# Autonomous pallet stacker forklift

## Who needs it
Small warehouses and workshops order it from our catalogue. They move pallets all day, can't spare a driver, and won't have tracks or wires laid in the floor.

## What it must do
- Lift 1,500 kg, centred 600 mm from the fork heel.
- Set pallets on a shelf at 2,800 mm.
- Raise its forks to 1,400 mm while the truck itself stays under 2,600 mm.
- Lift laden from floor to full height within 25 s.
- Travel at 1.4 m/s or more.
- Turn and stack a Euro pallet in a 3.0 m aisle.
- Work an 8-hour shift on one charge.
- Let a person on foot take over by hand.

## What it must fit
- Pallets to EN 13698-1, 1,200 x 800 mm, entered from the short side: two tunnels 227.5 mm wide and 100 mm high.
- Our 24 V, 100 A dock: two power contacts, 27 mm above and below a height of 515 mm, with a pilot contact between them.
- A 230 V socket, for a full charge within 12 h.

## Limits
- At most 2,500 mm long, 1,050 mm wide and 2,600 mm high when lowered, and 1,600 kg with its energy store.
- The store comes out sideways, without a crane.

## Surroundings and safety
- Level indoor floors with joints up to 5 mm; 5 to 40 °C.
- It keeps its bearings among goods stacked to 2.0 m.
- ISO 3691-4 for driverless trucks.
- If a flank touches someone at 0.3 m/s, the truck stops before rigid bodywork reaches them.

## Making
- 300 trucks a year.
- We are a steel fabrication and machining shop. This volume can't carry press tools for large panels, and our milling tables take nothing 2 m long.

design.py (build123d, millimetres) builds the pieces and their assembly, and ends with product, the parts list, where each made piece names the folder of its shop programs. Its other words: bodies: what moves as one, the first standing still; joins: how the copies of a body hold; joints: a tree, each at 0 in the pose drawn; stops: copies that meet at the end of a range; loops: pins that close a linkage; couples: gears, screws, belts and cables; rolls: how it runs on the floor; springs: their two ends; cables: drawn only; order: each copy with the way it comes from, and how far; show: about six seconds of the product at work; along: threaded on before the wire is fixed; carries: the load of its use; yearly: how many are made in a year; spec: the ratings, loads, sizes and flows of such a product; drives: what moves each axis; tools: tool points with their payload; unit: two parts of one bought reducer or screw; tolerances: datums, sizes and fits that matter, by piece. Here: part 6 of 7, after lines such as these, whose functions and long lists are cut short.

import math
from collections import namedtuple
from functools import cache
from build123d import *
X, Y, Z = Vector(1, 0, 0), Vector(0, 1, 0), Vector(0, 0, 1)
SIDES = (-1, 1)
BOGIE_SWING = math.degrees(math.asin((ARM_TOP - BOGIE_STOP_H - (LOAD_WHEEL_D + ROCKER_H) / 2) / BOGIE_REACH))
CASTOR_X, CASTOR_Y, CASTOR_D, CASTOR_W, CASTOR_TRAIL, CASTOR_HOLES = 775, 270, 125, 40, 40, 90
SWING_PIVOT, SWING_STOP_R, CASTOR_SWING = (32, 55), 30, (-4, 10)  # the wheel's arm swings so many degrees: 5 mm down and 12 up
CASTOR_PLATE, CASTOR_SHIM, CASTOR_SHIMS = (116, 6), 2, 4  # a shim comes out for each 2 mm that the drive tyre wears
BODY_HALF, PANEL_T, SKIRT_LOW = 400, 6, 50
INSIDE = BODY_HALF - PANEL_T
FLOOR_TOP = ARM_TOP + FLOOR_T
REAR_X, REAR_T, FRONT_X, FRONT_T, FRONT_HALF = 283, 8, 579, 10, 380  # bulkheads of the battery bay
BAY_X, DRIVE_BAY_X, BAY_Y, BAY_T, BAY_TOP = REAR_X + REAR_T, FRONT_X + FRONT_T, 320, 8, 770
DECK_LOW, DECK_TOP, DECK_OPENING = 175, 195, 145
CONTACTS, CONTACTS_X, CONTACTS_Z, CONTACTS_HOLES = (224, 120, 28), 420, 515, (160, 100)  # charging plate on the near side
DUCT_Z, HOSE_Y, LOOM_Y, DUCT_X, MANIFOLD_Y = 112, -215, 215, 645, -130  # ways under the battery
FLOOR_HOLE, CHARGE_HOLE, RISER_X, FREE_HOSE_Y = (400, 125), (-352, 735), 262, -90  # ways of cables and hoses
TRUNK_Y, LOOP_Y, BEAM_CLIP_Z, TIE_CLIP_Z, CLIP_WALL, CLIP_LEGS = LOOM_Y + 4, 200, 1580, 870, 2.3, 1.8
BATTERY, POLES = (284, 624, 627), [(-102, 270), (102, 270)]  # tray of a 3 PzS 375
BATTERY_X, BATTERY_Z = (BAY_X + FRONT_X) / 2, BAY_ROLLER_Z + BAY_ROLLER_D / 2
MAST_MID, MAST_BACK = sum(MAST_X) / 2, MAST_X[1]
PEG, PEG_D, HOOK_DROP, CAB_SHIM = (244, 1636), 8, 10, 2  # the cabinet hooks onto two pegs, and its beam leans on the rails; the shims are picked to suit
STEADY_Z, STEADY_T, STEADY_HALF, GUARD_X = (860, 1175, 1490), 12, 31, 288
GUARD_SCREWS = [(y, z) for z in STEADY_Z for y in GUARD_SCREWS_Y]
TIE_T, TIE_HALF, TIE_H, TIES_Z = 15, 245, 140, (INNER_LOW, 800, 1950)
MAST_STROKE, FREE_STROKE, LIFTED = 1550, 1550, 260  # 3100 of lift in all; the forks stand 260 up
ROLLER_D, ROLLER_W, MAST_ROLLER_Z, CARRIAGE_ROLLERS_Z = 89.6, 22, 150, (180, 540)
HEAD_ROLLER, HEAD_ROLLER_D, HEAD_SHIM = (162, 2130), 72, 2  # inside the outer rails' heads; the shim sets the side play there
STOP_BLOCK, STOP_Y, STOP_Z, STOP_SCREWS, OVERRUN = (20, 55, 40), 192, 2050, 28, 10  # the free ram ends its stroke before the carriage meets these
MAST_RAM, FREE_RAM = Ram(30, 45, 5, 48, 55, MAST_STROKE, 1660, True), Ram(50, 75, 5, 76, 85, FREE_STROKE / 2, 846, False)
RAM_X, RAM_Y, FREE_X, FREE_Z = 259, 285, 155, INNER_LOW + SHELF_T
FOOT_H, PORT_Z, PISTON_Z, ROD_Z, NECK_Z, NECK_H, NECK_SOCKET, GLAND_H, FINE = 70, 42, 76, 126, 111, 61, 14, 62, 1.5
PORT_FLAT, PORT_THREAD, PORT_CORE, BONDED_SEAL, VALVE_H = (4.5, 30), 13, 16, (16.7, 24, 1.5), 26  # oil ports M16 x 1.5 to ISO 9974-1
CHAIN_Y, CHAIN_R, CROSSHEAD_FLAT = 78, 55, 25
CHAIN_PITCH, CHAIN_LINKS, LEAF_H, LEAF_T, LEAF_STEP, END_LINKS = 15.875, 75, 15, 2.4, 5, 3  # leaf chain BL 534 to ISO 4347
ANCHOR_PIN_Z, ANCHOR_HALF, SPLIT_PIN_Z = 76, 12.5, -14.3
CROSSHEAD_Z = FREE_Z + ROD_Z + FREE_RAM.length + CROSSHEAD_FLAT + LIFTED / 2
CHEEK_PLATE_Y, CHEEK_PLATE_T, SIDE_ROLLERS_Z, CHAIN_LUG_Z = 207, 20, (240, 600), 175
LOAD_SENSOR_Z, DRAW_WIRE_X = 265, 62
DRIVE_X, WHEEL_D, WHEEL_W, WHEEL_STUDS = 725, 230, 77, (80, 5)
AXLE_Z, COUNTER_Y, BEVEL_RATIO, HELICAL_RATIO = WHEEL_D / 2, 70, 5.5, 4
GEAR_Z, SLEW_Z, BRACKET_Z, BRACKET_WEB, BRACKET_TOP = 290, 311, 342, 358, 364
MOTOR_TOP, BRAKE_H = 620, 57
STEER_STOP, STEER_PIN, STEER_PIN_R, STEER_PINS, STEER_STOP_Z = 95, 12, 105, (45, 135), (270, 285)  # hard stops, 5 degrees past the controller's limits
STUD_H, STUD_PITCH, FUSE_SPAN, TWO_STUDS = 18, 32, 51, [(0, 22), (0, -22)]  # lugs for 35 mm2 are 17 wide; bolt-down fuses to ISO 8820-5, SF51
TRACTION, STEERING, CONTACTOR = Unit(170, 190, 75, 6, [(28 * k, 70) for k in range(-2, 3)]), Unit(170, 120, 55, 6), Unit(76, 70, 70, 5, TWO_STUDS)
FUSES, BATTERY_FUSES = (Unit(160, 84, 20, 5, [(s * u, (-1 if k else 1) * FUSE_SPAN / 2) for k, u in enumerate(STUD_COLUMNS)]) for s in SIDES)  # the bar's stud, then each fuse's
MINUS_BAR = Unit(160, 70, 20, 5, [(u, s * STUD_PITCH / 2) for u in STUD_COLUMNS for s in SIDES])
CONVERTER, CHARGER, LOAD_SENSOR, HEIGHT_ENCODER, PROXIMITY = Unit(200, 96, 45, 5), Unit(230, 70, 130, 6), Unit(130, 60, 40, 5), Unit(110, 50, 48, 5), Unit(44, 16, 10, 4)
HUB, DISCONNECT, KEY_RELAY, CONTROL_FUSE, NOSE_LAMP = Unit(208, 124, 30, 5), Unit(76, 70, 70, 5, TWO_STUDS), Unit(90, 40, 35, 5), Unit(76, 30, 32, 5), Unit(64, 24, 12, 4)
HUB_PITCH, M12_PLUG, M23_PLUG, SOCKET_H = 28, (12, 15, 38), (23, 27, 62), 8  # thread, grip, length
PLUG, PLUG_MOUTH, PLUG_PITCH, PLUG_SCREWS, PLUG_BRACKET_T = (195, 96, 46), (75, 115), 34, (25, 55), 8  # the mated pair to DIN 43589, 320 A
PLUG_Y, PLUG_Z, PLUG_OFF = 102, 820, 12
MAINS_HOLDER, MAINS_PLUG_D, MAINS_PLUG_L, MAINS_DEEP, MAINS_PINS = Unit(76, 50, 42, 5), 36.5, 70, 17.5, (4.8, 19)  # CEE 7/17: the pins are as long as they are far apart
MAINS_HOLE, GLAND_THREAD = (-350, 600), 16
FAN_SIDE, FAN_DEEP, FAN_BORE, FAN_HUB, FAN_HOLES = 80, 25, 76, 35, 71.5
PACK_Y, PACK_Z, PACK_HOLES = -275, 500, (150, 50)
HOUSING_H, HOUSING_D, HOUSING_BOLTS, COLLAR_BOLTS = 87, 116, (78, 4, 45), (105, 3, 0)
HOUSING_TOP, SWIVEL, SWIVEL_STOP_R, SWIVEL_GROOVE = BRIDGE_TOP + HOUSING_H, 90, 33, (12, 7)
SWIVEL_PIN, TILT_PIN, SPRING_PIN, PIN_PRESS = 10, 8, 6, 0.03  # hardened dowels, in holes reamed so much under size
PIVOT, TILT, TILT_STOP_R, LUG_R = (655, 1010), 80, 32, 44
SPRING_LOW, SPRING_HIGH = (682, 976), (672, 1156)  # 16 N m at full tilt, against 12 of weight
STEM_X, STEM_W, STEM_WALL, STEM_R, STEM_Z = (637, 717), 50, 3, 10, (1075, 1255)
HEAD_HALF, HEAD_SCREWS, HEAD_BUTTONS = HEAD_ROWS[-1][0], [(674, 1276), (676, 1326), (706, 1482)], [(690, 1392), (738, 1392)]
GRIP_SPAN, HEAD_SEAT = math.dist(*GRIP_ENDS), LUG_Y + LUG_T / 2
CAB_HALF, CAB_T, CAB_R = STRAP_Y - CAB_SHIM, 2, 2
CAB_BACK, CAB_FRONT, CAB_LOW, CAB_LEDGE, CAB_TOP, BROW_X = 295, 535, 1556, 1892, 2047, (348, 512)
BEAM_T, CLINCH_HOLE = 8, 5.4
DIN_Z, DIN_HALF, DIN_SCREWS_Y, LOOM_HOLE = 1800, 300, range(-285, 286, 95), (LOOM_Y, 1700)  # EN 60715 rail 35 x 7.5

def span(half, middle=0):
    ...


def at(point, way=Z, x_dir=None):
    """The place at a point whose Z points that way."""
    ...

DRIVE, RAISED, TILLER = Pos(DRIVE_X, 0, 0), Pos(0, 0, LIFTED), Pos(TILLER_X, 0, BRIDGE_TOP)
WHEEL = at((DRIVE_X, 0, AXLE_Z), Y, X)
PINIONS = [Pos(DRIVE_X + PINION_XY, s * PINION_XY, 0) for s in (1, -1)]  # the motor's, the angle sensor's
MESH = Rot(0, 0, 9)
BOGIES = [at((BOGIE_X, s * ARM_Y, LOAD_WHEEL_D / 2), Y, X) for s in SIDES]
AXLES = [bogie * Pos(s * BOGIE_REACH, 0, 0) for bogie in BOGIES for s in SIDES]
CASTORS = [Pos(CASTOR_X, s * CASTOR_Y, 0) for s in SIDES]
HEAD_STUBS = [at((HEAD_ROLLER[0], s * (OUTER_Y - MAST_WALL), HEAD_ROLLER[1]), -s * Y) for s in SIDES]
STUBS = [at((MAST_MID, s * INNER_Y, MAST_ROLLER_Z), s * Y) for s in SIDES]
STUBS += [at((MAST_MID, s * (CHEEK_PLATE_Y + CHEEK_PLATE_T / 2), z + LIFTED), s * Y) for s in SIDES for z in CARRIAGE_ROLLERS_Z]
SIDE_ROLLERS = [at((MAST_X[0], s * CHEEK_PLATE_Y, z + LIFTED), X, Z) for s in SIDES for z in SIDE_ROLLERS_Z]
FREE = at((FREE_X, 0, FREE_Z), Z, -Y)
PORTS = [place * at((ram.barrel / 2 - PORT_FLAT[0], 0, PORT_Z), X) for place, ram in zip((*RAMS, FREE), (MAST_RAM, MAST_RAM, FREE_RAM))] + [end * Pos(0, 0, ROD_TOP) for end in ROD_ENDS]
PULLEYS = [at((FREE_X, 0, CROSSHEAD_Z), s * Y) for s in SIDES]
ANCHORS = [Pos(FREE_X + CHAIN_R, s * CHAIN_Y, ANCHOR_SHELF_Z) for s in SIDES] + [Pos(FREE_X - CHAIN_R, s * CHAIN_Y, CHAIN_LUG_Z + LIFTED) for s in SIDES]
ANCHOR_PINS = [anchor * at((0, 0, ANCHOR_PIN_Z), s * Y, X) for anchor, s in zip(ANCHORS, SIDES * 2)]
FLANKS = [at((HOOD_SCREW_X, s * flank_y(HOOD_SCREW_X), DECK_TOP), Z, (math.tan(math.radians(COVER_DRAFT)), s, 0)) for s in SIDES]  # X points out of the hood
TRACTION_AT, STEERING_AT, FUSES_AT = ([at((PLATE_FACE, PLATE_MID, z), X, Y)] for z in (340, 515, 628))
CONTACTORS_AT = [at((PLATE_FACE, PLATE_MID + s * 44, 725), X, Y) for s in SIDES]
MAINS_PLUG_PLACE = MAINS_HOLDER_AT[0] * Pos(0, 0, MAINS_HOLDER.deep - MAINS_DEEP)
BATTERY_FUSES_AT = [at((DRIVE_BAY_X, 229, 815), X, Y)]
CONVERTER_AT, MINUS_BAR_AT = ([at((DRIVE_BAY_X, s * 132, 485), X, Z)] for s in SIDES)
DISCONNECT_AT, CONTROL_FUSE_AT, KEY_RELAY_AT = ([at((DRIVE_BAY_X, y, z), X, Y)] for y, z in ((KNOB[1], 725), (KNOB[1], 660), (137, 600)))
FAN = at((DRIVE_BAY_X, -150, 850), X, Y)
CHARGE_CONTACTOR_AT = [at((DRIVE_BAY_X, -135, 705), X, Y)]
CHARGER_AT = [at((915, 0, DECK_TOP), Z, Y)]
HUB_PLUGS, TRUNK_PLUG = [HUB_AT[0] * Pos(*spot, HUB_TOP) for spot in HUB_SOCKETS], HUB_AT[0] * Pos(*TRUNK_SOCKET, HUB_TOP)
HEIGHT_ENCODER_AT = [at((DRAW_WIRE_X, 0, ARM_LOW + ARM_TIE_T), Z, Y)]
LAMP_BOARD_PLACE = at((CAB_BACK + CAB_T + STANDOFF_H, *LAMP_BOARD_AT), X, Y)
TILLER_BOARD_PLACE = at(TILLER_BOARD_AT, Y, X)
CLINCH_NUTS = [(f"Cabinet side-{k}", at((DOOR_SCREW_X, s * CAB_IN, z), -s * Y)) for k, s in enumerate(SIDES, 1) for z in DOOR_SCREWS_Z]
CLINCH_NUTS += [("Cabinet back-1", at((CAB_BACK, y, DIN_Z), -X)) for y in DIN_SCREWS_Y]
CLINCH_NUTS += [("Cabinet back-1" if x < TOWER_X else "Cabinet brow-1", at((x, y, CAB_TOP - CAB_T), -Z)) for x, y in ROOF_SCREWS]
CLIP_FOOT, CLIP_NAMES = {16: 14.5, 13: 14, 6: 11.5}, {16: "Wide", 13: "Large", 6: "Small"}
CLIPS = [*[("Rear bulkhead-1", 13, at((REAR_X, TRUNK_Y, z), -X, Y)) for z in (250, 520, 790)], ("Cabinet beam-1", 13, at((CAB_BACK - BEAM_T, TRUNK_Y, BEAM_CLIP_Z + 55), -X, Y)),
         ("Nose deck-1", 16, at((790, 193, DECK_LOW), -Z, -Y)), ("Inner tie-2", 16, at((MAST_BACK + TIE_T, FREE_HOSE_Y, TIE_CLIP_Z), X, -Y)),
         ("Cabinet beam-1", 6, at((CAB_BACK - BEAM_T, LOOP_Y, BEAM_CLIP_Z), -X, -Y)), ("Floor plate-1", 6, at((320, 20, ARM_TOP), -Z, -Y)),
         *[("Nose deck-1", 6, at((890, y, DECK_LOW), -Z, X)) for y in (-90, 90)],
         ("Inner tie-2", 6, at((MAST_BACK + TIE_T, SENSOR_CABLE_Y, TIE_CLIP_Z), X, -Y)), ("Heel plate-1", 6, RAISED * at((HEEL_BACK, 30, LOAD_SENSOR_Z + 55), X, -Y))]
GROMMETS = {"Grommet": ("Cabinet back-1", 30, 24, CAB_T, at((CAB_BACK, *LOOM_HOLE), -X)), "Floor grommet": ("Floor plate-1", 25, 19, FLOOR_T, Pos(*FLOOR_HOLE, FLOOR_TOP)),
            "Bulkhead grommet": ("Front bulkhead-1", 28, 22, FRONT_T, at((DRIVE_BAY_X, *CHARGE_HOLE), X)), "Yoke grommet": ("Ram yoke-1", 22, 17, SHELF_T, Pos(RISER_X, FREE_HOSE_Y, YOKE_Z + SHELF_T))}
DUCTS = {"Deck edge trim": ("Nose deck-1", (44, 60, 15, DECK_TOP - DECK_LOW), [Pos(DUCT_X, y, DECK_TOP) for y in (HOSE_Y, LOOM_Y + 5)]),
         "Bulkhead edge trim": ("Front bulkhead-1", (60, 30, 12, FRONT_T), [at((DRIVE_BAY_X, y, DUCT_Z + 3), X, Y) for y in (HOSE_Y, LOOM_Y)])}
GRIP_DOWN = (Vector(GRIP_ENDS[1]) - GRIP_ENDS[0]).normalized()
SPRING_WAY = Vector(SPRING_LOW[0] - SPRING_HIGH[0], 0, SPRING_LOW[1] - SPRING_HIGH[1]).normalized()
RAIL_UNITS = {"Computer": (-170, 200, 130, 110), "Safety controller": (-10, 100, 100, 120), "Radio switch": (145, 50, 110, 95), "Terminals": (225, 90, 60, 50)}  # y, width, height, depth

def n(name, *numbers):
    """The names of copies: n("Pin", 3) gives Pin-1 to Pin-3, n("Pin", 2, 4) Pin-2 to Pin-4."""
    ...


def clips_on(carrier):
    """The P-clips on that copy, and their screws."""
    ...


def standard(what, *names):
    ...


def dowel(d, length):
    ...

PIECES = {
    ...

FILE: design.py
    **standard("ISO4762 M6x20", "Pad screw, thread lock", "Foot screw, thread lock", "Pillar screw"),
    **standard("ISO4762 M6x25", "Charging plate screw"),
    **standard("ISO4762 M6x55", "Plug screw"),
    **standard("ISO4762 M6x65", "Distributor screw"),
    **standard("ISO4762 M6x70", "Brake screw"),
    **standard("ISO4762 M8x25", "Motor screw, thread lock", "Housing screw"),
    **standard("ISO4762 M8x40", "Outer ring screw"),
    **standard("ISO4762 M8x50", "Inner ring screw"),
    **standard("ISO4762 M10x20", "Pack screw, thread lock", "Bridge screw, thread lock"),
    **standard("ISO4762 M10x25", "Castor screw, thread lock", "Bumper screw, thread lock"),
    **standard("ISO4762 M10x40", "Side roller screw, thread lock"),
    **standard("ISO4762 M12x25", "Mast ram screw"),
    **standard("ISO4762 M12x30", "Carriage stop screw, thread lock"),
    **standard("ISO4762 M12x40", "Bracket screw", "Free ram screw"),
    **standard("ISO4762 M16x50", "Head roller screw, thread lock"),
    **standard("ISO4762 M16x70", "Crosshead screw, thread lock"),
    **standard("ISO7380 M4x6", "Top-hat rail screw"),
    **standard("ISO7380 M4x8", "Door screw", "Display screw"),
    **standard("ISO7380 M4x16", "Roof screw"),
    **standard("ISO7380 M5x10", "Grip screw, thread lock"),
    **standard("ISO7380 M5x12", "Guard screw"),
    **standard("ISO7380 M6x10", "Rail screw"),
    **standard("ISO7380 M6x16", "Hood screw"),
    **standard("ISO7380 M8x12", "Battery door screw, thread lock"),
    **standard("ISO7380 M8x20", "Nose band screw, thread lock"),
    **standard("ROD M6x40", "Laser stud, thread lock"),
    **standard("ISO4032 M6", "Levelling nut"),
    **standard("ISO4017 M8x25", "Cabinet bolt, thread lock"),
    **standard("CLINCH M4", "Clinch nut"),
    **standard("ISO4032 M3", "Standoff nut"),
    **standard("ISO7380 M5x8", "Clip screw"),
    **standard("ISO4032 M12", "Wheel nut"),
    **standard("ISO4032 M16", "Anchor nut", "Anchor lock nut"),
    **standard("ISO4026 M6x8", "Pinion set screw, thread lock"),
    **standard("ISO4026 M5x8", "Axle set screw, thread lock", "Tip sensor screw, thread lock"),
    **standard("ISO4026 M5x10", "Bogie set screw, thread lock"),
    **standard("ISO4026 M10x20", "Pad set screw, thread lock"),
    **standard("ISO4026 M4x12", "Butterfly set screw"),
    "Swivel stop pin": dowel(SWIVEL_PIN, 22), "Tilt stop pin": dowel(TILT_PIN, 45), "Lower spring pin": dowel(SPRING_PIN, 30), "Upper spring pin": dowel(SPRING_PIN, STEM_W),
    "Steering stop pin": dowel(STEER_PIN, 40), "Cabinet peg": dowel(PEG_D, 20),
    **standard("TAPPING 2.9x9.5", "Tiller board screw"),
}

ANCHOR_PARTS = ("Chain anchor", "Anchor nut", "Anchor lock nut", "Anchor pin", "Split pin")
BODIES = {
    "chassis": ["Floor plate-1"],
    "steered gearbox": ["Gearbox housing-1", "Ring gear-1", "Slewing inner ring-1", "Wheel shaft seal-1", *n("Steering stop pin", 2), *n("Inner ring screw", 8), *n("Countershaft bearing", 2), *n("Wheel shaft bearing", 2)],
    "drive wheel": ["Gearbox wheel shaft-1", "Drive wheel rim-1", "Drive tyre-1", *n("Wheel nut", 5)],
    "countershaft": ["Gearbox countershaft-1"],
    "traction rotor": ["Traction motor rotor-1", "Gearbox input pinion-1", "Brake disc-1"],
    "steering pinion": ["Steering motor shaft-1", "Steering pinion-1", "Pinion key-1", "Pinion set screw, thread lock-1"],
    "encoder pinion": ["Steering encoder shaft-1", "Steering pinion-2", "Pinion key-2", "Pinion set screw, thread lock-2"],
    "inner mast": ["Near inner rail-1", "Far inner rail-1", *n("Mast track", 2), *n("Inner tie", 3), "Ram shelf-1", "Anchor shelf-1", "Ram yoke-1", *n("Roller stub", 2), *n("Thrust pad", 2),
                   *n("Pad set screw, thread lock", 2), *n("Mast roller inner ring", 2), *n("Roller circlip", 2), *n("Carriage stop", 2), *n("Carriage stop screw, thread lock", 4),
                   *n("Mast ram rod", 2), *n("Mast ram piston", 2), *n("Mast ram guide ring", 3, 4), *n("Mast rod end", 2), *n("Yoke washer", 4), *n("Yoke shim", 2), *n("Yoke circlip", 2), *n("Burst valve", 3, 4), "Bleed plug-1",
                   *n("Bonded seal", 3, 5), *[copy for name in ANCHOR_PARTS for copy in n(name, 2)], *n("Lift chain at the mast", 2),
                   *[f"Free ram {part}-1" for part in ("foot", "barrel", "neck", "gland", "guide ring", "wiper", "screw")], "Switch flag-1", "Yoke grommet-1", *sum(clips_on("Inner tie-2"), [])],
    "crosshead": ["Free ram rod-1", "Free ram piston-1", "Free ram seal-1", "Crosshead-1", "Crosshead screw, thread lock-1", *n("Pulley bearing inner ring", 2), *n("Pulley circlip", 2)],
    "carriage": ["Heel plate-1", *n("Fork blade", 2), *n("Fork bar", 4), *n("Fork shoe", 2), *n("Lead strip", 2), *n("Roller plate", 2), "Carriage cap-1", "Chain lug-1",
                 *n("Roller stub", 3, 6), *n("Mast roller inner ring", 3, 6), *n("Roller circlip", 3, 6), *n("Side roller shim", 4), *n("Side roller inner ring", 4), *n("Eccentric bush", 4),
                 *n("Side roller screw, thread lock", 4), *[copy for name in ANCHOR_PARTS for copy in n(name, 3, 4)], *n("Lift chain at the carriage", 2),
                 "Load sensor-1", *n("Load sensor screw", 2), *n("Fork tip sensor", 2), *n("Tip sensor screw, thread lock", 2), *sum(clips_on("Heel plate-1"), []), "Plastic pallet-1", "Euro pallet-1", "Carton load-1"],
    "tiller foot": ["Tiller shaft-1", *n("Tiller bearing inner ring", 2), "Tiller circlip-1", "Swivel stop pin-1", "Swivel encoder ring-1", "Tiller foot plate-1", *n("Foot screw, thread lock", 4), *n("Tiller clevis", 2),
                    *n("Pivot bush", 2), "Tilt stop pin-1", "Lower spring pin-1", "Tiller shroud-1", *n("Shroud screw", 2), "Tilt switch, thread lock-1"],
    "tiller": ["Tiller stem-1", *n("Tiller lug", 2), "Near tongue-1", "Far tongue-1", "Pivot pin-1", "Pivot circlip-1", "Upper spring pin-1", "Near head shell-1", "Far head shell-1", *n("Head screw", 6), *n("Grip", 2),
               *n("Grip bar", 2), *n("Spring sleeve", 2), *n("Butterfly set screw", 2), *n("Button nut", 4), *n("Grip screw, thread lock", 4), *n("Travel butterfly", 2), *n("Tiller button", 4), "Belly switch-1", "Tiller board-1", *n("Tiller board screw", 4)],
    "gas spring tube": ["Gas spring tube-1"],
    "gas spring rod": ["Gas spring rod-1"],
    "fan rotor": ["Fan rotor-1"],
    **{f"bogie {k}": [*[copy for name in ("Bogie rocker", "Bogie bush", "Load axle", "Load wheel bearings") for copy in n(name, 2 * k - 1, 2 * k)], *n("Axle set screw, thread lock", 4 * k - 3, 4 * k)] for k in (1, 2)},
    **{f"load wheel {k}": [f"Load wheel-{k}"] for k in range(1, 5)},
    **{f"castor {k}": [f"Castor fork-{k}", f"Castor spring-{k}"] for k in (1, 2)},
    **{f"castor arm {k}": [f"Castor arm-{k}"] for k in (1, 2)},
    **{f"castor wheel {k}": [f"Castor wheel-{k}"] for k in (1, 2)},
    **{f"chain pulley {k}": [f"Chain pulley-{k}", f"Pulley bearing outer ring-{k}", f"Pulley bore circlip-{k}"] for k in (1, 2)},
    **{f"mast roller {k}": [f"Mast roller-{k}"] for k in range(1, 7)},
    **{f"head roller {k}": [f"Head roller-{k}"] for k in (1, 2)},
    **{f"side roller {k}": [f"Side roller-{k}"] for k in range(1, 5)},
}


def joint(name, on, moves, place, limits=None, kind="hinge", **more):
    """A joint along the Z of that place."""
    return {"name": name, "type": kind, "on": on, "moves": moves, "at": list(place.position), "axis": list(place.z_axis.direction), **({"range": list(limits)} if limits else {}), **more}


def free_wheels(name, on, places, first=1):
    return [joint(f"{name} {k}", on.format(k), f"{name} {k}", place) for k, place in enumerate(places, first)]


JOINTS = [
    joint("steering", "chassis", "steered gearbox", DRIVE * Pos(0, 0, SLEW_Z + 15), (-STEER_STOP, STEER_STOP)),
    joint("traction", "steered gearbox", "drive wheel", WHEEL),
    joint("mast lift", "chassis", "inner mast", Pos(MAST_MID, 0, (MAST_ROLLER_Z + HEAD_ROLLER[1]) / 2), (0, MAST_STROKE), "slide"),
    joint("fork lift", "inner mast", "carriage", Pos(MAST_MID, 0, sum(CARRIAGE_ROLLERS_Z) / 2 + LIFTED), (-LIFTED, FREE_STROKE + OVERRUN - LIFTED), "slide"),
    joint("free ram", "inner mast", "crosshead", FREE * Pos(0, 0, FREE_RAM.stroke), (-LIFTED / 2, (FREE_STROKE - LIFTED) / 2), "slide"),
    joint("tiller swivel", "chassis", "tiller foot", TILLER * Pos(0, 0, HOUSING_H / 2), (-SWIVEL, SWIVEL), holds_by="hand"),
    joint("tiller tilt", "tiller foot", "tiller", at((PIVOT[0], 0, PIVOT[1]), Y), (0, TILT), holds_by="hand"),  # a hand holds it down; let go, the gas spring holds it up against its stop
    joint("gas spring eye", "tiller", "gas spring tube", at((SPRING_HIGH[0], 0, SPRING_HIGH[1]), Y)),
    joint("gas spring", "gas spring tube", "gas spring rod", at((SPRING_HIGH[0], 0, SPRING_HIGH[1]), SPRING_WAY), (-55, 4), "slide"),
    joint("countershaft", "steered gearbox", "countershaft", DRIVE * Pos(0, COUNTER_Y, 225)),
    joint("traction rotor", "steered gearbox", "traction rotor", DRIVE * Pos(0, 0, GEAR_Z)),
    joint("steering pinion", "chassis", "steering pinion", PINIONS[0] * Pos(0, 0, BRACKET_TOP)),
    joint("encoder pinion", "chassis", "encoder pinion", PINIONS[1] * Pos(0, 0, BRACKET_TOP)),
    joint("fan rotor", "chassis", "fan rotor", FAN * Pos(0, 0, FAN_DEEP / 2)),
    *[joint(f"bogie {k}", "chassis", f"bogie {k}", bogie, (-BOGIE_SWING, BOGIE_SWING), holds_by="load") for k, bogie in enumerate(BOGIES, 1)],  # they rock over bumps
    *free_wheels("load wheel", "bogie 1", AXLES[:2]), *free_wheels("load wheel", "bogie 2", AXLES[2:], 3),
    *free_wheels("castor", "chassis", [castor * Pos(0, 0, 152) for castor in CASTORS]),
    *[joint(f"castor arm {k}", f"castor {k}", f"castor arm {k}", castor * at((SWING_PIVOT[0], 0, SWING_PIVOT[1]), Y), CASTOR_SWING) for k, castor in enumerate(CASTORS, 1)],
    *free_wheels("castor wheel", "castor arm {}", [castor * at((-CASTOR_TRAIL, 0, CASTOR_D / 2), Y) for castor in CASTORS]),
    *free_wheels("chain pulley", "crosshead", [pulley * Pos(0, 0, CHAIN_Y) for pulley in PULLEYS]),
    *free_wheels("mast roller", "inner mast", [stub * Pos(0, 0, 17) for stub in STUBS[:2]]),
    *free_wheels("mast roller", "carriage", [stub * Pos(0, 0, 17) for stub in STUBS[2:]], 3),
    *free_wheels("head roller", "chassis", [stub * Pos(0, 0, HEAD_SHIM + ROLLER_W / 2) for stub in HEAD_STUBS]),
    *free_wheels("side roller", "carriage", [roller * Pos(0, 0, 10.5) for roller in SIDE_ROLLERS]),
]


def join(how, copy, *others):
    return [[copy, other, how] for other in others]


def side_joins(k):
    """The joins of the near (1) or far (2) side. Welds are MAG fillets."""
    two, side = (2 * k - 1, 2 * k), ("Near", "Far")[k - 1]
    outer, inner, cheek = f"{side} outer rail-1", f"{side} inner rail-1", ("Mast cheek-1", "Door cheek-1")[k - 1]
    return [
        *join("weld", f"Arm core-{k}", *n("Arm cheek", *two), "Floor plate-1", "Front bulkhead-1"),
        *join("weld", "Arm tie-1", f"Arm cheek-{k + 1}"),
        *join("weld", f"Arm toe-{k}", *n("Arm cheek", *two)),
        *[[f"Bogie stop-{i}", f"Arm cheek-{i}", "weld"] for i in two],
        *[[f"Bogie bush-{i}", f"Bogie rocker-{i}", "press"] for i in two],
        *join("weld", f"Mast foot-{k}", f"Arm cheek-{3 * k - 2}", outer),
        *join("weld", f"Mast foot filler-{k}", f"Mast foot-{k}", outer),
        *join("weld", f"Mast heel-{k}", f"Mast foot-{k}", f"Arm cheek-{3 * k - 2}", "Floor plate-1", outer),
        *join("weld", "Floor plate-1", *n("Roller seat", 4 * k - 3, 4 * k), outer, f"{side} side panel-1"),
        *join("weld", f"Drive bearer-{k}", "Nose deck-1", "Front bulkhead-1"),
        *join("weld", "Nose deck-1", *n("Bumper post", *two), f"Hood lug-{k}"),
        *join("weld", f"{side} side panel-1", "Rear bulkhead-1", "Front bulkhead-1", "Nose deck-1", "Nose skirt-1", cheek),
        *join("weld", cheek, outer, f"Kick strip-{k}", f"Cheek cap-{k}"),
        *join("weld", f"Kick strip-{k}", f"Edge plate-{k}"),
        *join("weld", outer, f"Cheek cap-{k}", f"Mast flat-{k}", f"Head plate-{k}"),
        *[weld for i in range(len(STEADY_Z)) for weld in join("weld", f"Ram steady-{2 * i + k}", outer, f"Guard bar-{i + 1}")],
        *join("weld", f"Mast web-{k}", outer, "Rear bulkhead-1", "Floor plate-1"),
        *join("weld", f"Mast flat-{k}", f"Head plate-{k}", f"Cabinet lug-{k}"),
        *join("weld", f"Head plate-{k}", "Head tie-1"),
        *join("weld", f"Mast ram barrel-{k}", f"Mast ram foot-{k}", f"Mast ram neck-{k}"),
        *join("weld", f"Mast ram rod-{k}", f"Mast ram piston-{k}", f"Mast rod end-{k}"),
        *join("weld", inner, *n("Inner tie", 3), "Ram shelf-1", "Ram yoke-1", f"Roller stub-{k}", f"Mast track-{k}"),
        *join("weld", f"Roller plate-{k}", "Heel plate-1", "Carriage cap-1", *n("Roller stub", two[0] + 2, two[1] + 2)),
        *join("weld", f"Fork blade-{k}", *n("Fork bar", *two), "Heel plate-1", f"Lead strip-{k}"),
        *join("weld", f"Fork shoe-{k}", f"Fork blade-{k}", *n("Fork bar", *two)),
        *join("weld", "Heel plate-1", *n("Fork bar", *two)),
        *join("weld", "Carriage cap-1", *n("Fork bar", *two)),
        *join("weld", "Chain lug-1", f"Fork bar-{k + 1}"),
        *join("weld", "Tiller stem-1", f"Tiller lug-{k}", f"{side} tongue-1"),
        *join("weld", f"{side} tongue-1", *n("Grip bar", 3 - k, 2)),
        *join("weld", "Tiller foot plate-1", f"Tiller clevis-{k}"),
        *join("weld", f"Cabinet side-{k}", "Cabinet back-1", "Cabinet brow-1", f"Cabinet doubler-{k}"),  # the doubler is spot welded
        *join("press", f"Tiller clevis-{k}", f"Pivot bush-{k}", "Tilt stop pin-1"),  # bushes and wipers are sold oversize and drawn as fitted
        *join("press", f"Mast ram gland-{k}", f"Mast ram wiper-{k}"),
        *join("press", f"Chain pulley-{k}", f"Pulley bearing outer ring-{k}"),
        *join("press", "Tiller housing-1", f"Tiller bearing outer ring-{k}"),
        *join("press", "Ring gear-1", f"Steering stop pin-{k}"),
        *join("press", f"Cabinet lug-{k}", f"Cabinet peg-{k}"),
        *join("press", f"Spring sleeve-{k}", "Upper spring pin-1"),
        *join("glue", f"Side buffer-{k}", f"Side rail-{k}", f"Side marker-{k}"),
        *join("glue", f"Mast buffer-{k}", f"Edge plate-{k}"),
        *join("glue", "Bumper plate-1", f"Bumper buffer-{k}"),
        *join("glue", f"Lid ledge-{k}", f"Lid strip-{k}"),
        *join("rests", "Bay lid-1", f"Lid strip-{k}"),
        *join("rests", "Plastic pallet-1", f"Fork blade-{k}"),
    ]


JOINS = [
    *side_joins(1), *side_joins(2),
    *join("weld", "Floor plate-1", "Rear bulkhead-1", "Front bulkhead-1"),
    *join("weld", "Nose deck-1", "Front bulkhead-1", "Nose skirt-1"), ["Steering stop-1", "Drive bearer-1", "weld"],
    *join("weld", "Bay wall-1", "Floor plate-1", "Rear bulkhead-1", "Front bulkhead-1"),
    ["Plug bracket-1", "Front bulkhead-1", "weld"], ["Mains plug-1", "Mains plug holder-1", "clamp"],
    *join("weld", "Battery door-1", *n("Door stay", 2), "Lid ledge-2"), ["Near side panel-1", "Lid ledge-1", "weld"],
    *join("rests", "Battery-1", *n("Bay roller", 4)), *[[f"Bay roller axle-{(k + 1) // 2}", f"Roller seat-{k}", "rests"] for k in range(1, 9)],
    ["Ram shelf-1", "Inner tie-1", "weld"], ["Anchor shelf-1", "Inner tie-2", "weld"], ["Switch flag-1", "Inner tie-2", "weld"], ["Ram yoke-1", "Inner tie-3", "weld"],
    *join("weld", "Free ram barrel-1", "Free ram foot-1", "Free ram neck-1"),
    *join("weld", "Heel plate-1", "Carriage cap-1", "Chain lug-1"),
    ["Cabinet back-1", "Cabinet beam-1", "weld"],
    *[[f"Clinch nut-{k}", sheet, "press"] for k, (sheet, _) in enumerate(CLINCH_NUTS, 1)],
    ["Free ram gland-1", "Free ram wiper-1", "press"],
    ["Gearbox input pinion-1", "Traction motor rotor-1", "press"],
    ["Brake disc-1", "Traction motor rotor-1", "press"],
    *join("press", "Tiller shaft-1", "Swivel stop pin-1", *n("Tiller bearing inner ring", 2)),
    ["Swivel encoder ring-1", "Tiller shaft-1", "glue"],
    *[[f"{name}-1", plate, "snap"] for name, (plate, *_) in GROMMETS.items()], *[[copy, plate, "snap"] for name, (plate, *_) in DUCTS.items() for copy in n(name, 2)],
    ["Display glass-1", "Display-1", "glue"], ["Partition seal-1", "Front bulkhead-1", "glue"],
    *join("press", "Charging plate-1", *n("Charging strip", 2), "Pilot strip-1"),
    *[[f"Mast ram seal-{k}", f"Mast ram gland-{k}", "snap"] for k in (1, 2)], ["Free ram seal-1", "Free ram piston-1", "snap"],
    *[[f"Mast ram guide ring-{k + more}", f"Mast ram {part}-{k}", "snap"] for k in (1, 2) for part, more in (("gland", 0), ("piston", 2))], ["Free ram guide ring-1", "Free ram gland-1", "snap"],
    ["Tiller circlip-1", "Tiller shaft-1", "snap"],
    *[[copy, "Top-hat rail-1", "snap"] for copy in [f"{name}-1" for name in RAIL_UNITS] + n("End clamp", 6)],
    ["Euro pallet-1", "Plastic pallet-1", "rests"], ["Carton load-1", "Euro pallet-1", "rests"],
]


def put(names, way=None, travel=1200):
    """A step of the assembly: from that way, or along a path of several moves."""
    step = {"put": [names] if isinstance(names, str) else names}
    if isinstance(way, list):
        return {**step, "path": [list(move) for move in way]}
    return step if way is None else {**step, "from": list(way), "travel": travel}


def each(way, *names, travel=1200):
    return [put(name, way, travel) for name in names]


def group(name, *steps):
    return {"group": name, "steps": list(steps)}


def from_outside(*names, travel=600):
    """Each piece's near copy from the near side, then its far copy from the far side."""
    return [put(f"{name}-{k}", s * Y, travel) for name in names for k, s in enumerate(SIDES, 1)]


def clip_steps(*carriers):
    return [put(names, next(place for on, _, place in CLIPS if on == carrier).z_axis.direction) for carrier in carriers for names in clips_on(carrier)]


def rollers(near, far):
    """Rollers and their circlips onto the stubs of these numbers."""
    return [put(names, s * Y, 200) for s, numbers in zip(SIDES, (near, far)) for k in numbers for names in ([f"Mast roller inner ring-{k}", f"Mast roller-{k}"], f"Roller circlip-{k}")]


def bogie_steps(k):
    two = (2 * k - 1, 2 * k)
    return [
        *[group(f"rocker {i}", put(f"Bogie rocker-{i}"), put(f"Bogie bush-{i}", Y, 30)) for i in two],
        group(f"bogie {k}", put(f"@rocker {two[0]}"), *each(Y, n("Load axle", *two), *[[f"Load wheel-{i}", f"Load wheel bearings-{i}"] for i in two], f"@rocker {two[1]}", travel=150),
              *[put([f"Axle set screw, thread lock-{2 * i - end}" for i in two], way, 40) for end, way in ((1, -X), (0, X))]),
        put(f"@bogie {k}", -Z, 200),
    ]


def ram_steps_of_assembly(name, k, ram):
    part = lambda what: f"{name} {what}-{k}"
    seal = put(part("seal"), -Z, 60)  # folded into the gland, or stretched over the piston and led into the bore by a sleeve
    if ram.plunger:
        in_head, on_rod = [seal, put(part("O-ring"), -Z, 60)], [put(f"Mast rod end-{k}", Z, 60), put(f"{name} guide ring-{k + 2}", -Z, 60)]
    else:
        in_head, on_rod = [], [seal]
    return [
        group(part("head"), put(part("gland")), *in_head, put(part("guide ring"), -Z, 60), put(part("wiper"), Z, 60)),
        group(part("plunger"), put(part("rod")), put(part("piston"), -Z, 60), *on_rod),  # glands and the screwed piston go in with thread lock
        group(f"{name} {k}", put(part("foot")), *each(Z, part("barrel"), part("neck"), "@" + part("plunger"), "@" + part("head"), travel=2000)),
    ]


def head_half(side, k, s):
    two = (2 * k - 1, 2 * k)
    return [put(f"{side} head shell-1"), put(n("Tiller button", *two), s * Y, 60), put(n("Button nut", *two), -s * Y, 60)]


ORDER = [
    *[group(f"arm cheek {k}", put(f"Arm cheek-{k}"), put(f"Bogie stop-{k}", Z)) for k in range(1, 5)],
    *[group(f"arm {k}", put(f"Arm core-{k}"), put(f"@arm cheek {2 * k - 1}", -Y), put(f"@arm cheek {2 * k}", Y), *each(Z, [f"Arm toe-{k}", f"Mast foot-{k}"], f"Mast heel-{k}")) for k in (1, 2)],
    *[group(f"outer rail {k}", put(f"{side} outer rail-1"), put(f"Mast foot filler-{k}", -Z)) for k, side in enumerate(("Near", "Far"), 1)],
    group("front bulkhead", put("Front bulkhead-1"), put("Plug bracket-1", -X)),
    put("@arm 1"), *each(Y, "Arm tie-1", "@arm 2"),
    *each(Z, "Floor plate-1", n("Roller seat", 8), "Rear bulkhead-1", "Bay wall-1", "@outer rail 1", "@outer rail 2", n("Mast web", 2)),
    *each(X, n("Ram steady", 6), n("Guard bar", 3), "@front bulkhead", "Nose deck-1", n("Drive bearer", 2), "Steering stop-1", n("Bumper post", 4), n("Hood lug", 2)),
    group("near side", put("Near side panel-1"), put("Lid ledge-1", Z)),
    put("@near side", -Y), put("Far side panel-1", Y), put("Nose skirt-1", X), put("Mast cheek-1", -Y), put("Door cheek-1", Y),
    *from_outside("Kick strip", "Edge plate", "Cheek cap", "Mast flat", "Head plate", "Cabinet lug"), put("Head tie-1", X), *from_outside("Cabinet peg"),
    put(["Floor grommet-1", *n("Deck edge trim", 2)], Z), put("Bulkhead grommet-1", X), put(n("Bulkhead edge trim", 2), [40 * X, -200 * Z]), *clip_steps("Nose deck-1", "Floor plate-1"),
    *bogie_steps(1), *bogie_steps(2), *from_outside("Bogie pin"), *each(-Z, *n("Castor shim", 2 * CASTOR_SHIMS), travel=300),
    *[put([f"Castor {part}-{k}" for part in ("plate", "fork", "arm", "spring", "wheel")], -Z, 300) for k in (1, 2)], *each(-Z, n("Castor screw, thread lock", 8), n("Bogie set screw, thread lock", 4), travel=300),
    *each([100 * Z, 1200 * Y], *[[f"Bay roller-{k}", f"Bay roller axle-{k}"] for k in range(1, 5)]),

    *[group(f"{name} and pinion", put([f"{name}-1", f"{name} shaft-1"]), put(f"Pinion key-{k}", MESH.x_axis.direction, 80), put(f"Steering pinion-{k}", -Z, 80), put(f"Pinion set screw, thread lock-{k}", MESH.y_axis.direction, 80))
      for k, name in enumerate(("Steering motor", "Steering encoder"), 1)],
    group("ring gear", put("Ring gear-1"), put(n("Steering stop pin", 2), -Z, 60)),
    group("drive unit",
          put(["Gearbox housing-1", "Gearbox input pinion-1", "Gearbox countershaft-1", "Gearbox wheel shaft-1", *n("Countershaft bearing", 2), *n("Wheel shaft bearing", 2), "Wheel shaft seal-1"]),
          *each(-Y, ["Drive wheel rim-1", "Drive tyre-1"], n("Wheel nut", 5), travel=200),
          *each(Z, "@ring gear", ["Slewing inner ring-1", "Slewing outer ring-1"], n("Inner ring screw", 8), "Drive bracket-1", n("Outer ring screw", 8), "@Steering motor and pinion", "@Steering encoder and pinion",
                n("Pad screw, thread lock", 8), ["Traction motor stator-1", "Traction motor rotor-1"], n("Motor screw, thread lock", 4), ["Brake body-1", "Brake disc-1"], n("Brake screw", 3), "Traction encoder-1", n("Encoder screw", 2), travel=500)),
    *each(Z, "@drive unit", n("Bracket screw", 4), "Charger-1", n("Charger screw", 2)),
    group("bumper", put("Bumper plate-1"), put(n("Bumper buffer", 2), X, 100), *each(Z, *[[f"Safety scanner-{k}", f"Scanner window-{k}"] for k in (1, 2, 3)], n("Scanner screw", 6), travel=200)),
    *each(-Z, "@bumper", n("Bumper screw, thread lock", 4), travel=300),
    *from_outside("Side rail"), put(n("Rail screw", 3), -Y), put(n("Rail screw", 4, 6), Y), *from_outside("Side buffer", "Mast buffer", "Side marker"),
    *each(-Y, ["Charging plate-1", *n("Charging strip", 2), "Pilot strip-1"], n("Charging plate screw", 4)),
    *each(X, "Controller plate-1", n("Plate screw", 4), ["Traction controller-1", "Steering controller-1"], n("Controller screw", 8)),
    *each([10 * X, 2000 * Z], "Minus bar-1", "Converter-1", "Key relay-1"), *each([65 * X, 2000 * Z], *n("Switchgear screw", 15, 20)),
    *each(X, ["Fuse holder-1", "Battery fuse holder-1", "Control fuse holder-1", "Battery disconnect-1", *n("Contactor", 3)], [*n("Battery cable gland", 2), "Mains cord gland-1"],
          n("Switchgear screw", 14), "Power pack-1", n("Pack screw, thread lock", 4), ["Fan frame-1", "Fan rotor-1"], n("Fan screw, thread lock", 4)),
    *each([-40 * X, 1500 * Z], *n("Gland nut", 3), "Mains plug holder-1", n("Holder screw", 2), "Mains plug-1"), *each(Y, ["Supply socket-1", "Supply plug-1"], n("Plug screw", 2)),
    put("Oil distributor-1", -X),
    *each(Z, "Sensor hub-1", n("Hub screw", 4), [*n("Hub plug", len(HUB_PLUGS)), "Trunk plug-1"], n("Distributor screw", 2), "Lift height encoder-1", n("Height encoder screw", 2), travel=2300),
    *each(-X, "Proximity switch-1", n("Switch screw", 2)),

    *ram_steps_of_assembly("Mast ram", 1, MAST_RAM), *ram_steps_of_assembly("Mast ram", 2, MAST_RAM), *ram_steps_of_assembly("Free ram", 1, FREE_RAM),
    *each(Z, "@Mast ram 1", "@Mast ram 2", travel=2300), put(n("Mast ram screw", 2), -Z, 200),
    *[put(f"{name}-{k}", [-15 * s * Y, 100 * Z, -30 * s * Y, -1200 * X]) for k, s in enumerate(SIDES, 1) for name in ("Bonded seal", "Burst valve")], *clip_steps("Rear bulkhead-1"),
    *[group(f"fork {k}", put(f"Fork blade-{k}"), *each(-Z, f"Lead strip-{k}", n("Fork bar", 2 * k - 1, 2 * k)), put(f"Fork shoe-{k}", -X)) for k in (1, 2)],
    *[group(f"roller plate {k}", put(f"Roller plate-{k}"), put(n("Roller stub", 2 * k + 1, 2 * k + 2), s * Y)) for k, s in enumerate(SIDES, 1)],
    group("carriage", put("Heel plate-1"), *each(X, "@roller plate 1", "@roller plate 2", "Chain lug-1"), *each(-Z, "@fork 1", "@fork 2"), put("Carriage cap-1", Z), *rollers((3, 4), (5, 6)),
          *each(X, n("Side roller shim", 4), *[[f"Side roller inner ring-{k}", f"Side roller-{k}"] for k in range(1, 5)], n("Eccentric bush", 4), n("Side roller screw, thread lock", 4),
                "Load sensor-1", n("Load sensor screw", 2), travel=300),
          put(n("Fork tip sensor", 2), -X, 100), put(n("Tip sensor screw, thread lock", 2), Z), *clip_steps("Heel plate-1")),
    *[group(f"anchor {k}", put(f"Chain anchor-{k}"), put(f"Anchor lock nut-{k}", -Z, 100)) for k in range(1, 5)],
    group("carriage with anchors", put("@carriage"), *each(Z, "@anchor 3", "@anchor 4"), put(n("Anchor nut", 3, 4), -Z, 200)),
    *[group(f"inner rail {k}", put(f"{side} inner rail-1"), put([f"Mast track-{k}", f"Roller stub-{k}"], s * Y)) for k, (side, s) in enumerate(zip(("Near", "Far"), SIDES), 1)],
    group("inner mast", put("Ram shelf-1"), put("@inner rail 1", -Y), put("@inner rail 2", Y), *each(X, "Ram yoke-1", n("Inner tie", 3), "Switch flag-1"), put("Anchor shelf-1", -X),
          *from_outside("Pad set screw, thread lock", "Thrust pad"), *rollers([1], [2]), put("Yoke grommet-1", Z), *clip_steps("Inner tie-2"),
          *each(Z, "@anchor 1", "@anchor 2", travel=1400), put(n("Anchor nut", 2), [-40 * Z, -300 * X]), put("@Free ram 1", Z, 2200), put("Free ram screw-1", -Z, 100),
          *each([-20 * Y, -300 * X], "Bonded seal-3", "Burst valve-3"), *each(Z, "@carriage with anchors", n("Carriage stop", 2), travel=2200), put(n("Carriage stop screw, thread lock", 4), X)),
    *each(Z, n("Yoke washer", 2), "@inner mast", n("Yoke shim", 2), n("Yoke washer", 3, 4), n("Yoke circlip", 2), n("Bonded seal", 4, 5), ["Burst valve-4", "Bleed plug-1"], travel=2300),
    *each(Z, n("Head roller shim", 2), *[[f"Head roller inner ring-{k}", f"Head roller-{k}"] for k in (1, 2)], n("Thrust ring", 2)),
    *[put(f"{name}-{k}", [-120 * s * Y, 200 * Z]) for k, s in enumerate(SIDES, 1) for name in ("Head stub", "Head roller screw, thread lock")],
    *[group(f"pulley {k}", put(f"Chain pulley-{k}"), *each(-s * Y, [f"Pulley bearing inner ring-{k}", f"Pulley bearing outer ring-{k}"], f"Pulley bore circlip-{k}", travel=60)) for k, s in enumerate(SIDES, 1)],
    group("pulley head", put("Crosshead-1"), put("@pulley 1", -Y, 80), put("@pulley 2", Y, 80), *from_outside("Pulley circlip", travel=60)),
    *each(Z, "@pulley head", "Crosshead screw, thread lock-1"),
    *[{"put": [f"Lift chain at the {end}-{k}" for end in ("mast", "carriage")], "in_place": "threaded"} for k in (1, 2)],

    *[put(f"Anchor pin-{k}", [50 * pin.z_axis.direction, 2000 * Z]) for k, pin in enumerate(ANCHOR_PINS, 1)], {"put": n("Split pin", 4), "in_place": "opened"},

    group("tiller shaft", put("Tiller shaft-1"), put("Swivel stop pin-1", Z, 60)),
    group("tiller bearing", put("Tiller housing-1"), put(["Tiller bearing inner ring-1", "Tiller bearing outer ring-1"], -Z, 60), put(["Tiller bearing inner ring-2", "Tiller bearing outer ring-2"], Z, 60),
          put("@tiller shaft", Z, 200), *each(-Z, "Tiller circlip-1", "Tiller bridge-1", n("Housing screw", 4), "Swivel encoder reader-1", n("Switch screw", 3, 4), "Swivel encoder ring-1", travel=250)),
    put("@tiller bearing", Z), put(n("Bridge screw, thread lock", 4), X),
    *each(Z, "Partition seal-1", "Tiller collar-1", n("Collar screw", 3)),
    group("tiller foot", put("Tiller foot plate-1"), put(n("Tiller clevis", 2), Z, 100), *from_outside("Pivot bush", travel=80), put("Tilt switch, thread lock-1", Y, 80),
          put(["Gas spring tube-1", "Gas spring rod-1"], Z, 100), put("Lower spring pin-1", -Y, 100)),
    group("tiller arm", put("Tiller stem-1"), put(n("Tiller lug", 2), -Z, 100), put(["Near tongue-1", "Far tongue-1"], Z, 100), put(n("Grip bar", 2), Y, 200)),
    *each(Z, "@tiller foot", n("Foot screw, thread lock", 4), "Tiller shroud-1", n("Shroud screw", 2), "@tiller arm"),
    *from_outside("Spring sleeve"), put(["Pivot pin-1", "Upper spring pin-1"], -Y), put(["Pivot circlip-1", "Tilt stop pin-1"], Y),
    *[group(f"grip {k}", put(f"Grip-{k}"), put(f"Travel butterfly-{k}", -s * Y, 60), put(f"Butterfly set screw-{k}", [40 * GRIP_DOWN, 80 * X])) for k, s in enumerate(SIDES, 1)],
    group("near head half", *head_half("Near", 1, -1), *each(Y, "Tiller board-1", n("Tiller board screw", 4), "Belly switch-1", travel=100), put("Head screw-3", -Y, 250)),
    group("far head half", *head_half("Far", 2, 1)),
    *each(-Y, "@near head half", n("Head screw", 2), "@grip 1"), *each(Y, "@far head half", n("Head screw", 4, 6), "@grip 2"),
    put(["Grip screw, thread lock-1", "Grip screw, thread lock-3"], [-40 * GRIP_DOWN, 600 * X]), put(["Grip screw, thread lock-2", "Grip screw, thread lock-4"], [40 * GRIP_DOWN, 600 * X]),

    group("roof", put("Cabinet roof-1"), put([*n("Laser pillar", 3), "Sounder-1", *n("Aerial", 2)], Z), put([*n("Pillar screw", 3), "Panel nut-8"], -Z),
          *each(Z, n("Laser stud, thread lock", 3), n("Levelling nut", 3), "Navigation laser-1", n("Levelling nut", 4, 6), "Tower-1", n("Tower screw", 3))),
    group("door", put("Cabinet door-1"), *each(X, ["Display-1", "Display glass-1"], "Console fascia-1", [*n("Emergency stop", 2), "Key switch-1", "Reset button-1", "Battery gauge-1"]), put([*n("Display screw", 4), *n("Panel nut", 5)], -X)),
    *[group(f"cabinet side {k}", put(f"Cabinet side-{k}"), put(n("Clinch nut", 2 * k - 1, 2 * k), -s * Y), put(f"Cabinet doubler-{k}", s * Y)) for k, s in enumerate(SIDES, 1)],
    group("cabinet brow", put("Cabinet brow-1"), put(n("Clinch nut", 16, 19), -Z)),
    group("cabinet", put("Cabinet back-1"), put(n("Clinch nut", 12, 15), [-40 * Z, 300 * X]), *each(-X, n("Clinch nut", 5, 11), "Cabinet beam-1"),
          put("@cabinet side 1", -Y), put("@cabinet side 2", Y), put("@cabinet brow", X),
          *from_outside("Signal lamp"), put("Panel nut-6", [30 * Y, 200 * Z]), put("Panel nut-7", [-30 * Y, 200 * Z]),
          *each(X, "Grommet-1", "Top-hat rail-1", n("Top-hat rail screw", len(DIN_SCREWS_Y)), n("Standoff", 4), "Lamp board-1", n("Lamp board screw", 4), [f"{name}-1" for name in RAIL_UNITS], n("End clamp", 6), travel=400),
          put(n("Standoff nut", 4), -X), *clip_steps("Cabinet beam-1"),
          *each(Z, "@roof", n("Roof screw", 8), travel=400), put("@door", X, 200), put(n("Door screw", 2), -Y, 60), put(n("Door screw", 3, 4), Y, 60)),
    put("@cabinet", [HOOK_DROP * Z, 1200 * X]), *[put(f"Cabinet shim-{k}", [100 * Z, 600 * s * Y]) for k, s in enumerate(SIDES, 1)],
    *each(-Y, n("Cabinet washer", 2), n("Cabinet bolt, thread lock", 2)), *each(Y, n("Cabinet washer", 3, 4), n("Cabinet bolt, thread lock", 3, 4)),
    put("Mast guard-1", [20 * X, -1200 * Y]), *each([60 * X, -1200 * Y], *[f"Guard {part}-{k}" for k in range(1, len(GUARD_SCREWS) + 1) for part in ("washer", "screw")]), put("Hood-1", X),
    *[put(n(name, 2 * k - 1, 2 * k), flank.x_axis.direction, 100) for k, flank in enumerate(FLANKS, 1) for name in ("Hood washer", "Hood screw")],
    *each(X, "Nose band-1", n("Nose band screw, thread lock", 4), "Nose lamp-1", n("Nose lamp screw", 2), travel=300),
    group("battery door", put("Battery door-1"), put([*n("Door stay", 2), "Lid ledge-2"], -Y)),
    put("Disconnect knob-1", [200 * Z, 1200 * Y]), *each(Y, "Battery-1", "@battery door", n("Battery door screw, thread lock", 6)),
    put(n("Lid strip", 2), Z, 300), put("Bay lid-1", [200 * Z, -1200 * Y]),
    *each(-X, "Plastic pallet-1", "Euro pallet-1", "Carton load-1", travel=1400),
]


def cable(d, *way, finish="black rubber", bend=None):
    """Straight runs through these points, with a bend at each corner; a name among them is the body of those that follow."""
    body, stations, through = "chassis", [], []
    for item in way:
        if isinstance(item, str):
            body = item
        else:
            stations.append((body, Vector(item)))
    runs = [(b - a).normalized() for (_, a), (_, b) in zip(stations, stations[1:])]
    for (body, point), before, after in zip(stations, runs[:1] + runs, runs + runs[-1:]):
        back = (bend or 3.5 * d) * math.tan(math.radians(before.get_angle(after)) / 2)
        ends = ((point - before * back, before), (point + after * back, after)) if back > 0.5 else ((point, after),)
        through += [[body, list(p), list(run)] for p, run in ends if not through or (p - Vector(through[-1][1])).length > 0.5]
    return {"d": d, "finish": finish, "through": through}


def spliced(first, *others):
    """One lead of several runs, each with its own bend radius."""
    return {**first, "through": first["through"] + [station for run in others for station in run["through"][1:]]}


def jumper(d, start, end, x, **more):
    """A lead between two sockets that face along X; it runs across at that x."""
    return cable(d, start, (x, *start[1:]), (x, *end[1:]), end, **more)


def lead(d, start, end, straights, *corners, **more):
    """A lead between two terminals: straight out of each for so far, and through the corners between."""
    return cable(d, *into(start, straights[0])[::-1], *corners, *into(end, straights[1]), **more)


def into(terminal, straight):
    return (terminal * Pos(0, 0, straight)).position, terminal.position


def sockets(unit, place):
    """The terminal that lies so far along a unit's socket."""
    return lambda along=0: place * Pos(along, 0, unit.deep + 8)


def terminals(unit, place, *names):
    """A unit's studs by name."""
    return {name: place * Pos(*spot, unit.deep + STUD_H) for name, spot in zip(names, unit.studs)}


def hub(k, aside=0):
    return HUB_PLUGS[k] * Pos(aside, 0, M12_PLUG[2])


def rail_socket(name, along=0, up=0):
    y, _, _, deep = RAIL_UNITS[name]
    return CAB_BACK + CAB_T + deep + 8, y + along, DIN_Z + up


def from_charging_plate(along, up, aside, x):
    """Out of the plate's gland, up behind the side panel, and through the bulkhead's grommet as far as that x."""
    y, z = CHARGE_HOLE[0] + aside, CHARGE_HOLE[1] - along
    return (CONTACTS_X + along, -INSIDE, CONTACTS_Z + up), (CONTACTS_X + along, y, CONTACTS_Z + up), (CONTACTS_X + along, y, z), (x, y, z)


def up_the_duct(x, y, z, level):
    """From under the nose deck, through its far duct."""
    return (x, y, z), (x, y, level)


def under_deck(x, aside, up):
    """Through the clip that holds the leads of the scanners and safety edges, clear of the castor."""
    return [(along, 193 + aside, DECK_LOW - HOSE_OFF + up) for along in (x, 750)] + [(700, 193 + 2 * aside, 148)]


def over_pulley(y):
    return "crosshead", *[(FREE_X + s * CHAIN_R, y, CROSSHEAD_Z + CHAIN_R) for s in (1, -1)]


def from_tiller_board(u, v, y):
    """Out of a socket of the board, as far as that y."""
    start = (TILLER_BOARD_PLACE * Pos(u, v, 1.6)).position
    return "tiller", start, (start.X, y, start.Z)


def button_lead(s, x, z, pin, level):
    """From a pin of the buttons' socket; on the near side it goes round the board's lower edge."""
    body, start, above = from_tiller_board(-2 + 2.54 * pin, 25, level)
    edge, back = start.Z - 12 - level, 1 - HEAD_SEAT + level / 2
    way = [(x, level, z)] if s > 0 else [(start.X, level, edge), (start.X, back, edge), (x, back, z)]
    return cable(1, body, start, above, *way, (x, s * (HEAD_HALF - 15), z))


def from_lamp_board(u, x):
    """Out of a socket at the board's upper edge, as far as that x."""
    start = (LAMP_BOARD_PLACE * Pos(u, 20, 1.6)).position
    return tuple(start), (x, start.Y, start.Z)


RED, ORANGE, GREY = "red rubber", "orange rubber", "grey rubber"
traction, steering, charger, converter = sockets(TRACTION, *TRACTION_AT), sockets(STEERING, *STEERING_AT), sockets(CHARGER, *CHARGER_AT), sockets(CONVERTER, *CONVERTER_AT)
key_relay, control_fuse, auxiliary = sockets(KEY_RELAY, *KEY_RELAY_AT), sockets(CONTROL_FUSE, *CONTROL_FUSE_AT), sockets(DISCONNECT, *DISCONNECT_AT)
line_coil, pump_coil, charge_coil = (sockets(CONTACTOR, place) for place in CONTACTORS_AT + CHARGE_CONTACTOR_AT)
LINE, PUMP, CHARGE = (terminals(CONTACTOR, place, "in", "out") for place in CONTACTORS_AT + CHARGE_CONTACTOR_AT)
MAIN_SWITCH, INVERTER = terminals(DISCONNECT, *DISCONNECT_AT, "in", "out"), terminals(TRACTION, *TRACTION_AT, "U", "V", "W", "minus", "plus")
LIVE, SWITCHED = terminals(BATTERY_FUSES, *BATTERY_FUSES_AT, "in", "main", "plate", "charger"), terminals(FUSES, *FUSES_AT, "in", "traction", "pump", "steering")
MINUS = terminals(MINUS_BAR, *MINUS_BAR_AT, "traction", "charger", "steering", "plate", "pump", "spare", "in", "control")
POLE_TOPS = [Vector(BATTERY_X + x, y, BATTERY_Z + BATTERY[2]) for x, y in POLES]
PLUG_X, PLUG_LEADS_Z = (FRONT_X - PLUG_OFF - PLUG[0], FRONT_X - PLUG_OFF), span(PLUG_PITCH / 2, PLUG_Z)
PUMP_MOTOR, PORT_LEVEL = [Pos(DRIVE_BAY_X + 88, PACK_Y + s * 25, PACK_Z + 222) for s in SIDES], FLOOR_TOP + PORT_Z
*VALVE_COILS, PRESSURE_SENSOR = (at((DRIVE_BAY_X + 200, PACK_Y + y, PACK_Z + z), X) for y, z in ((28, 0), (-28, 0), (0, 26)))
PHASES = {name: at((DRIVE_X + x, 92, MOTOR_TOP - z), Y) for name, x, z in (("U", -28, 42), ("V", -28, 27), ("W", -28, 12))}
STEERING_SOCKETS = [pinion * Pos(0, 0, BRACKET_TOP + z) for pinion, z in zip(PINIONS, (254, 99))]
THERMISTOR_LEAD = at((DRIVE_X - 60, 92, MOTOR_TOP - 27), Y)  # beside the phases, in the motor's terminal box
BRAKE_LEAD, ENCODER_LEAD = at((DRIVE_X, 64, 660), Y), at((DRIVE_X, 38, MOTOR_TOP + BRAKE_H + 16), Y)
VALVE_ENDS = [(port * Pos(0, 0, BONDED_SEAL[2] + VALVE_H)).position for port in PORTS[:4]]
HOSE_LOOP_Z, ELBOW_Y, SENSOR_Z, SENSOR_SIDE, EDGE_LEAD_Z = 2115, PACK_Y + 78, LOAD_SENSOR_Z + LIFTED, LOAD_SENSOR.wide / 2 - 14, SKIRT_LOW + 4

HOSE_OFF, TRUNK_OFF, LEAD_OFF = (d / 2 + CLIP_WALL for d in CLIP_FOOT)  # a clipped cable lies so far off its plate
TIE_BACK, BEAM_BACK = MAST_BACK + TIE_T, CAB_BACK - BEAM_T

CHAIN_END = (ANCHOR_PIN_Z + END_LINKS * CHAIN_PITCH + LEAF_H / 2) * Z
CHAINS = [cable(LEAF_H, "inner mast", rear.position + CHAIN_END, *over_pulley(rear.position.Y), "carriage", front.position + CHAIN_END, finish="blackened steel", bend=CHAIN_R)
          for rear, front in zip(ANCHORS, ANCHORS[2:])]  # each lift chain carries 8.2 kN; between its end links it is drawn as a round cord
DRAW_WIRE = [cable(1, sockets(HEIGHT_ENCODER, *HEIGHT_ENCODER_AT)().position, "carriage", (DRAW_WIRE_X, 0, CHAIN_LUG_Z + LIFTED), finish="steel")]
HOSES = [
    cable(16, (DUCT_X, ELBOW_Y, PACK_Z - 15), (DUCT_X, ELBOW_Y, DUCT_Z), (540, ELBOW_Y, DUCT_Z), (380, MANIFOLD_Y, DUCT_Z), (301, MANIFOLD_Y, DUCT_Z)),
    *[cable(12, (RAM_X, MANIFOLD_Y + s * 42, PORT_LEVEL), end, finish="zinc steel") for s, end in zip(SIDES, VALVE_ENDS)],  # steel pipe 12 x 1.5
    cable(16, "inner mast", VALVE_ENDS[3], (RAM_X, -RAM_Y, HOSE_LOOP_Z), *[(RISER_X, FREE_HOSE_Y, z) for z in (HOSE_LOOP_Z, 1800)], *[(TIE_BACK + HOSE_OFF, FREE_HOSE_Y, z) for z in (1400, 420)],
          (FREE_X, -140, 300), (FREE_X, -140, FREE_Z + PORT_Z), VALVE_ENDS[2], bend=70),  # DN10, with a burst valve at each end; cold oil loses 4 bar in it
]
POWER = [
    cable(11, POLE_TOPS[0], *[(POLE_TOPS[0].X, y, PLUG_LEADS_Z[0]) for y in (POLE_TOPS[0].Y, PLUG_Y)], (PLUG_X[0], PLUG_Y, PLUG_LEADS_Z[0])),
    cable(11, POLE_TOPS[1], *[(pole.X, pole.Y, PLUG_LEADS_Z[1]) for pole in POLE_TOPS[::-1]], *[(x, PLUG_Y, PLUG_LEADS_Z[1]) for x in (POLE_TOPS[0].X, PLUG_X[0])], finish=RED),
    cable(11, *[(x, PLUG_Y, PLUG_LEADS_Z[1]) for x in (PLUG_X[1], 670)], *into(LIVE["in"], 40), finish=RED),
    cable(11, *[(x, PLUG_Y, PLUG_LEADS_Z[0]) for x in (PLUG_X[1], 670)], (672, 102, 645), *into(MINUS["in"], 45)),
    lead(11, LIVE["main"], MAIN_SWITCH["in"], (90, 40), finish=RED),
    lead(11, MAIN_SWITCH["out"], LINE["in"], (50, 40), finish=RED),
    lead(11, LINE["out"], SWITCHED["in"], (40, 90), finish=RED),
    lead(11, SWITCHED["traction"], INVERTER["plus"], (95, 40), finish=RED),
    lead(11, MINUS["traction"], INVERTER["minus"], (70, 40), (730, 245, 437)),
    lead(10, INVERTER["U"], PHASES["U"], (50, 55), finish=ORANGE),
    lead(10, INVERTER["V"], PHASES["V"], (60, 65), finish=ORANGE),
    lead(10, INVERTER["W"], PHASES["W"], (80, 95), finish=ORANGE),
    lead(11, SWITCHED["pump"], PUMP["in"], (35, 40), (725, 260, 720), finish=RED),
    lead(11, PUMP["out"], PUMP_MOTOR[1], (60, 40), (745, 80, 762), finish=RED),
    lead(11, MINUS["pump"], PUMP_MOTOR[0], (50, 40), (677, 40, 762), (677, -250, 775)),
    lead(6, SWITCHED["steering"], steering(-5), (40, 25), finish=RED),
    lead(6, MINUS["steering"], steering(-58), (50, 25)),
    lead(9, steering(30), STEERING_SOCKETS[0], (35, 35), (755, 125, 653), finish=ORANGE),
    cable(9, *from_charging_plate(-5, 3, -3, 695), *into(CHARGE["in"], 35), finish=RED),
    cable(9, *from_charging_plate(5, 3, -3, 645), (715, 116, 755), *into(MINUS["plate"], 75)),
    lead(9, CHARGE["out"], LIVE["plate"], (35, 105), finish=RED),
    lead(6, charger(85), LIVE["charger"], (25, 130), finish=RED),
    lead(6, charger(70), MINUS["charger"], (10, 25), (855, 45, 437)),
    cable(8, *into(MAINS_PLUG_PLACE * Pos(0, 0, MAINS_PLUG_L), 35)[::-1], (450, -334, MAINS_PLUG_PLACE.position.Z), (450, -334, 250), (530, MAINS_HOLE[0], 250), *[(x, *MAINS_HOLE) for x in (530, 800)],
          *into(charger(-85), 150)),
    lead(4, MAIN_SWITCH["out"] * at((0, -8.5, 4 - STUD_H), -Y), control_fuse(0), (10, 25), finish=RED),
    lead(4, control_fuse(-14), key_relay(-12), (20, 15), finish=RED),
    lead(4, MINUS["control"], key_relay(-24), (20, 15)),
    lead(7, key_relay(0), converter(70), (35, 40), (650, 105, 640), (650, -95, 640)),  # two cores
    lead(7, converter(-70), hub(12), (15, 125), (890, -30, 396), (890, 204, 396)),  # two cores
]
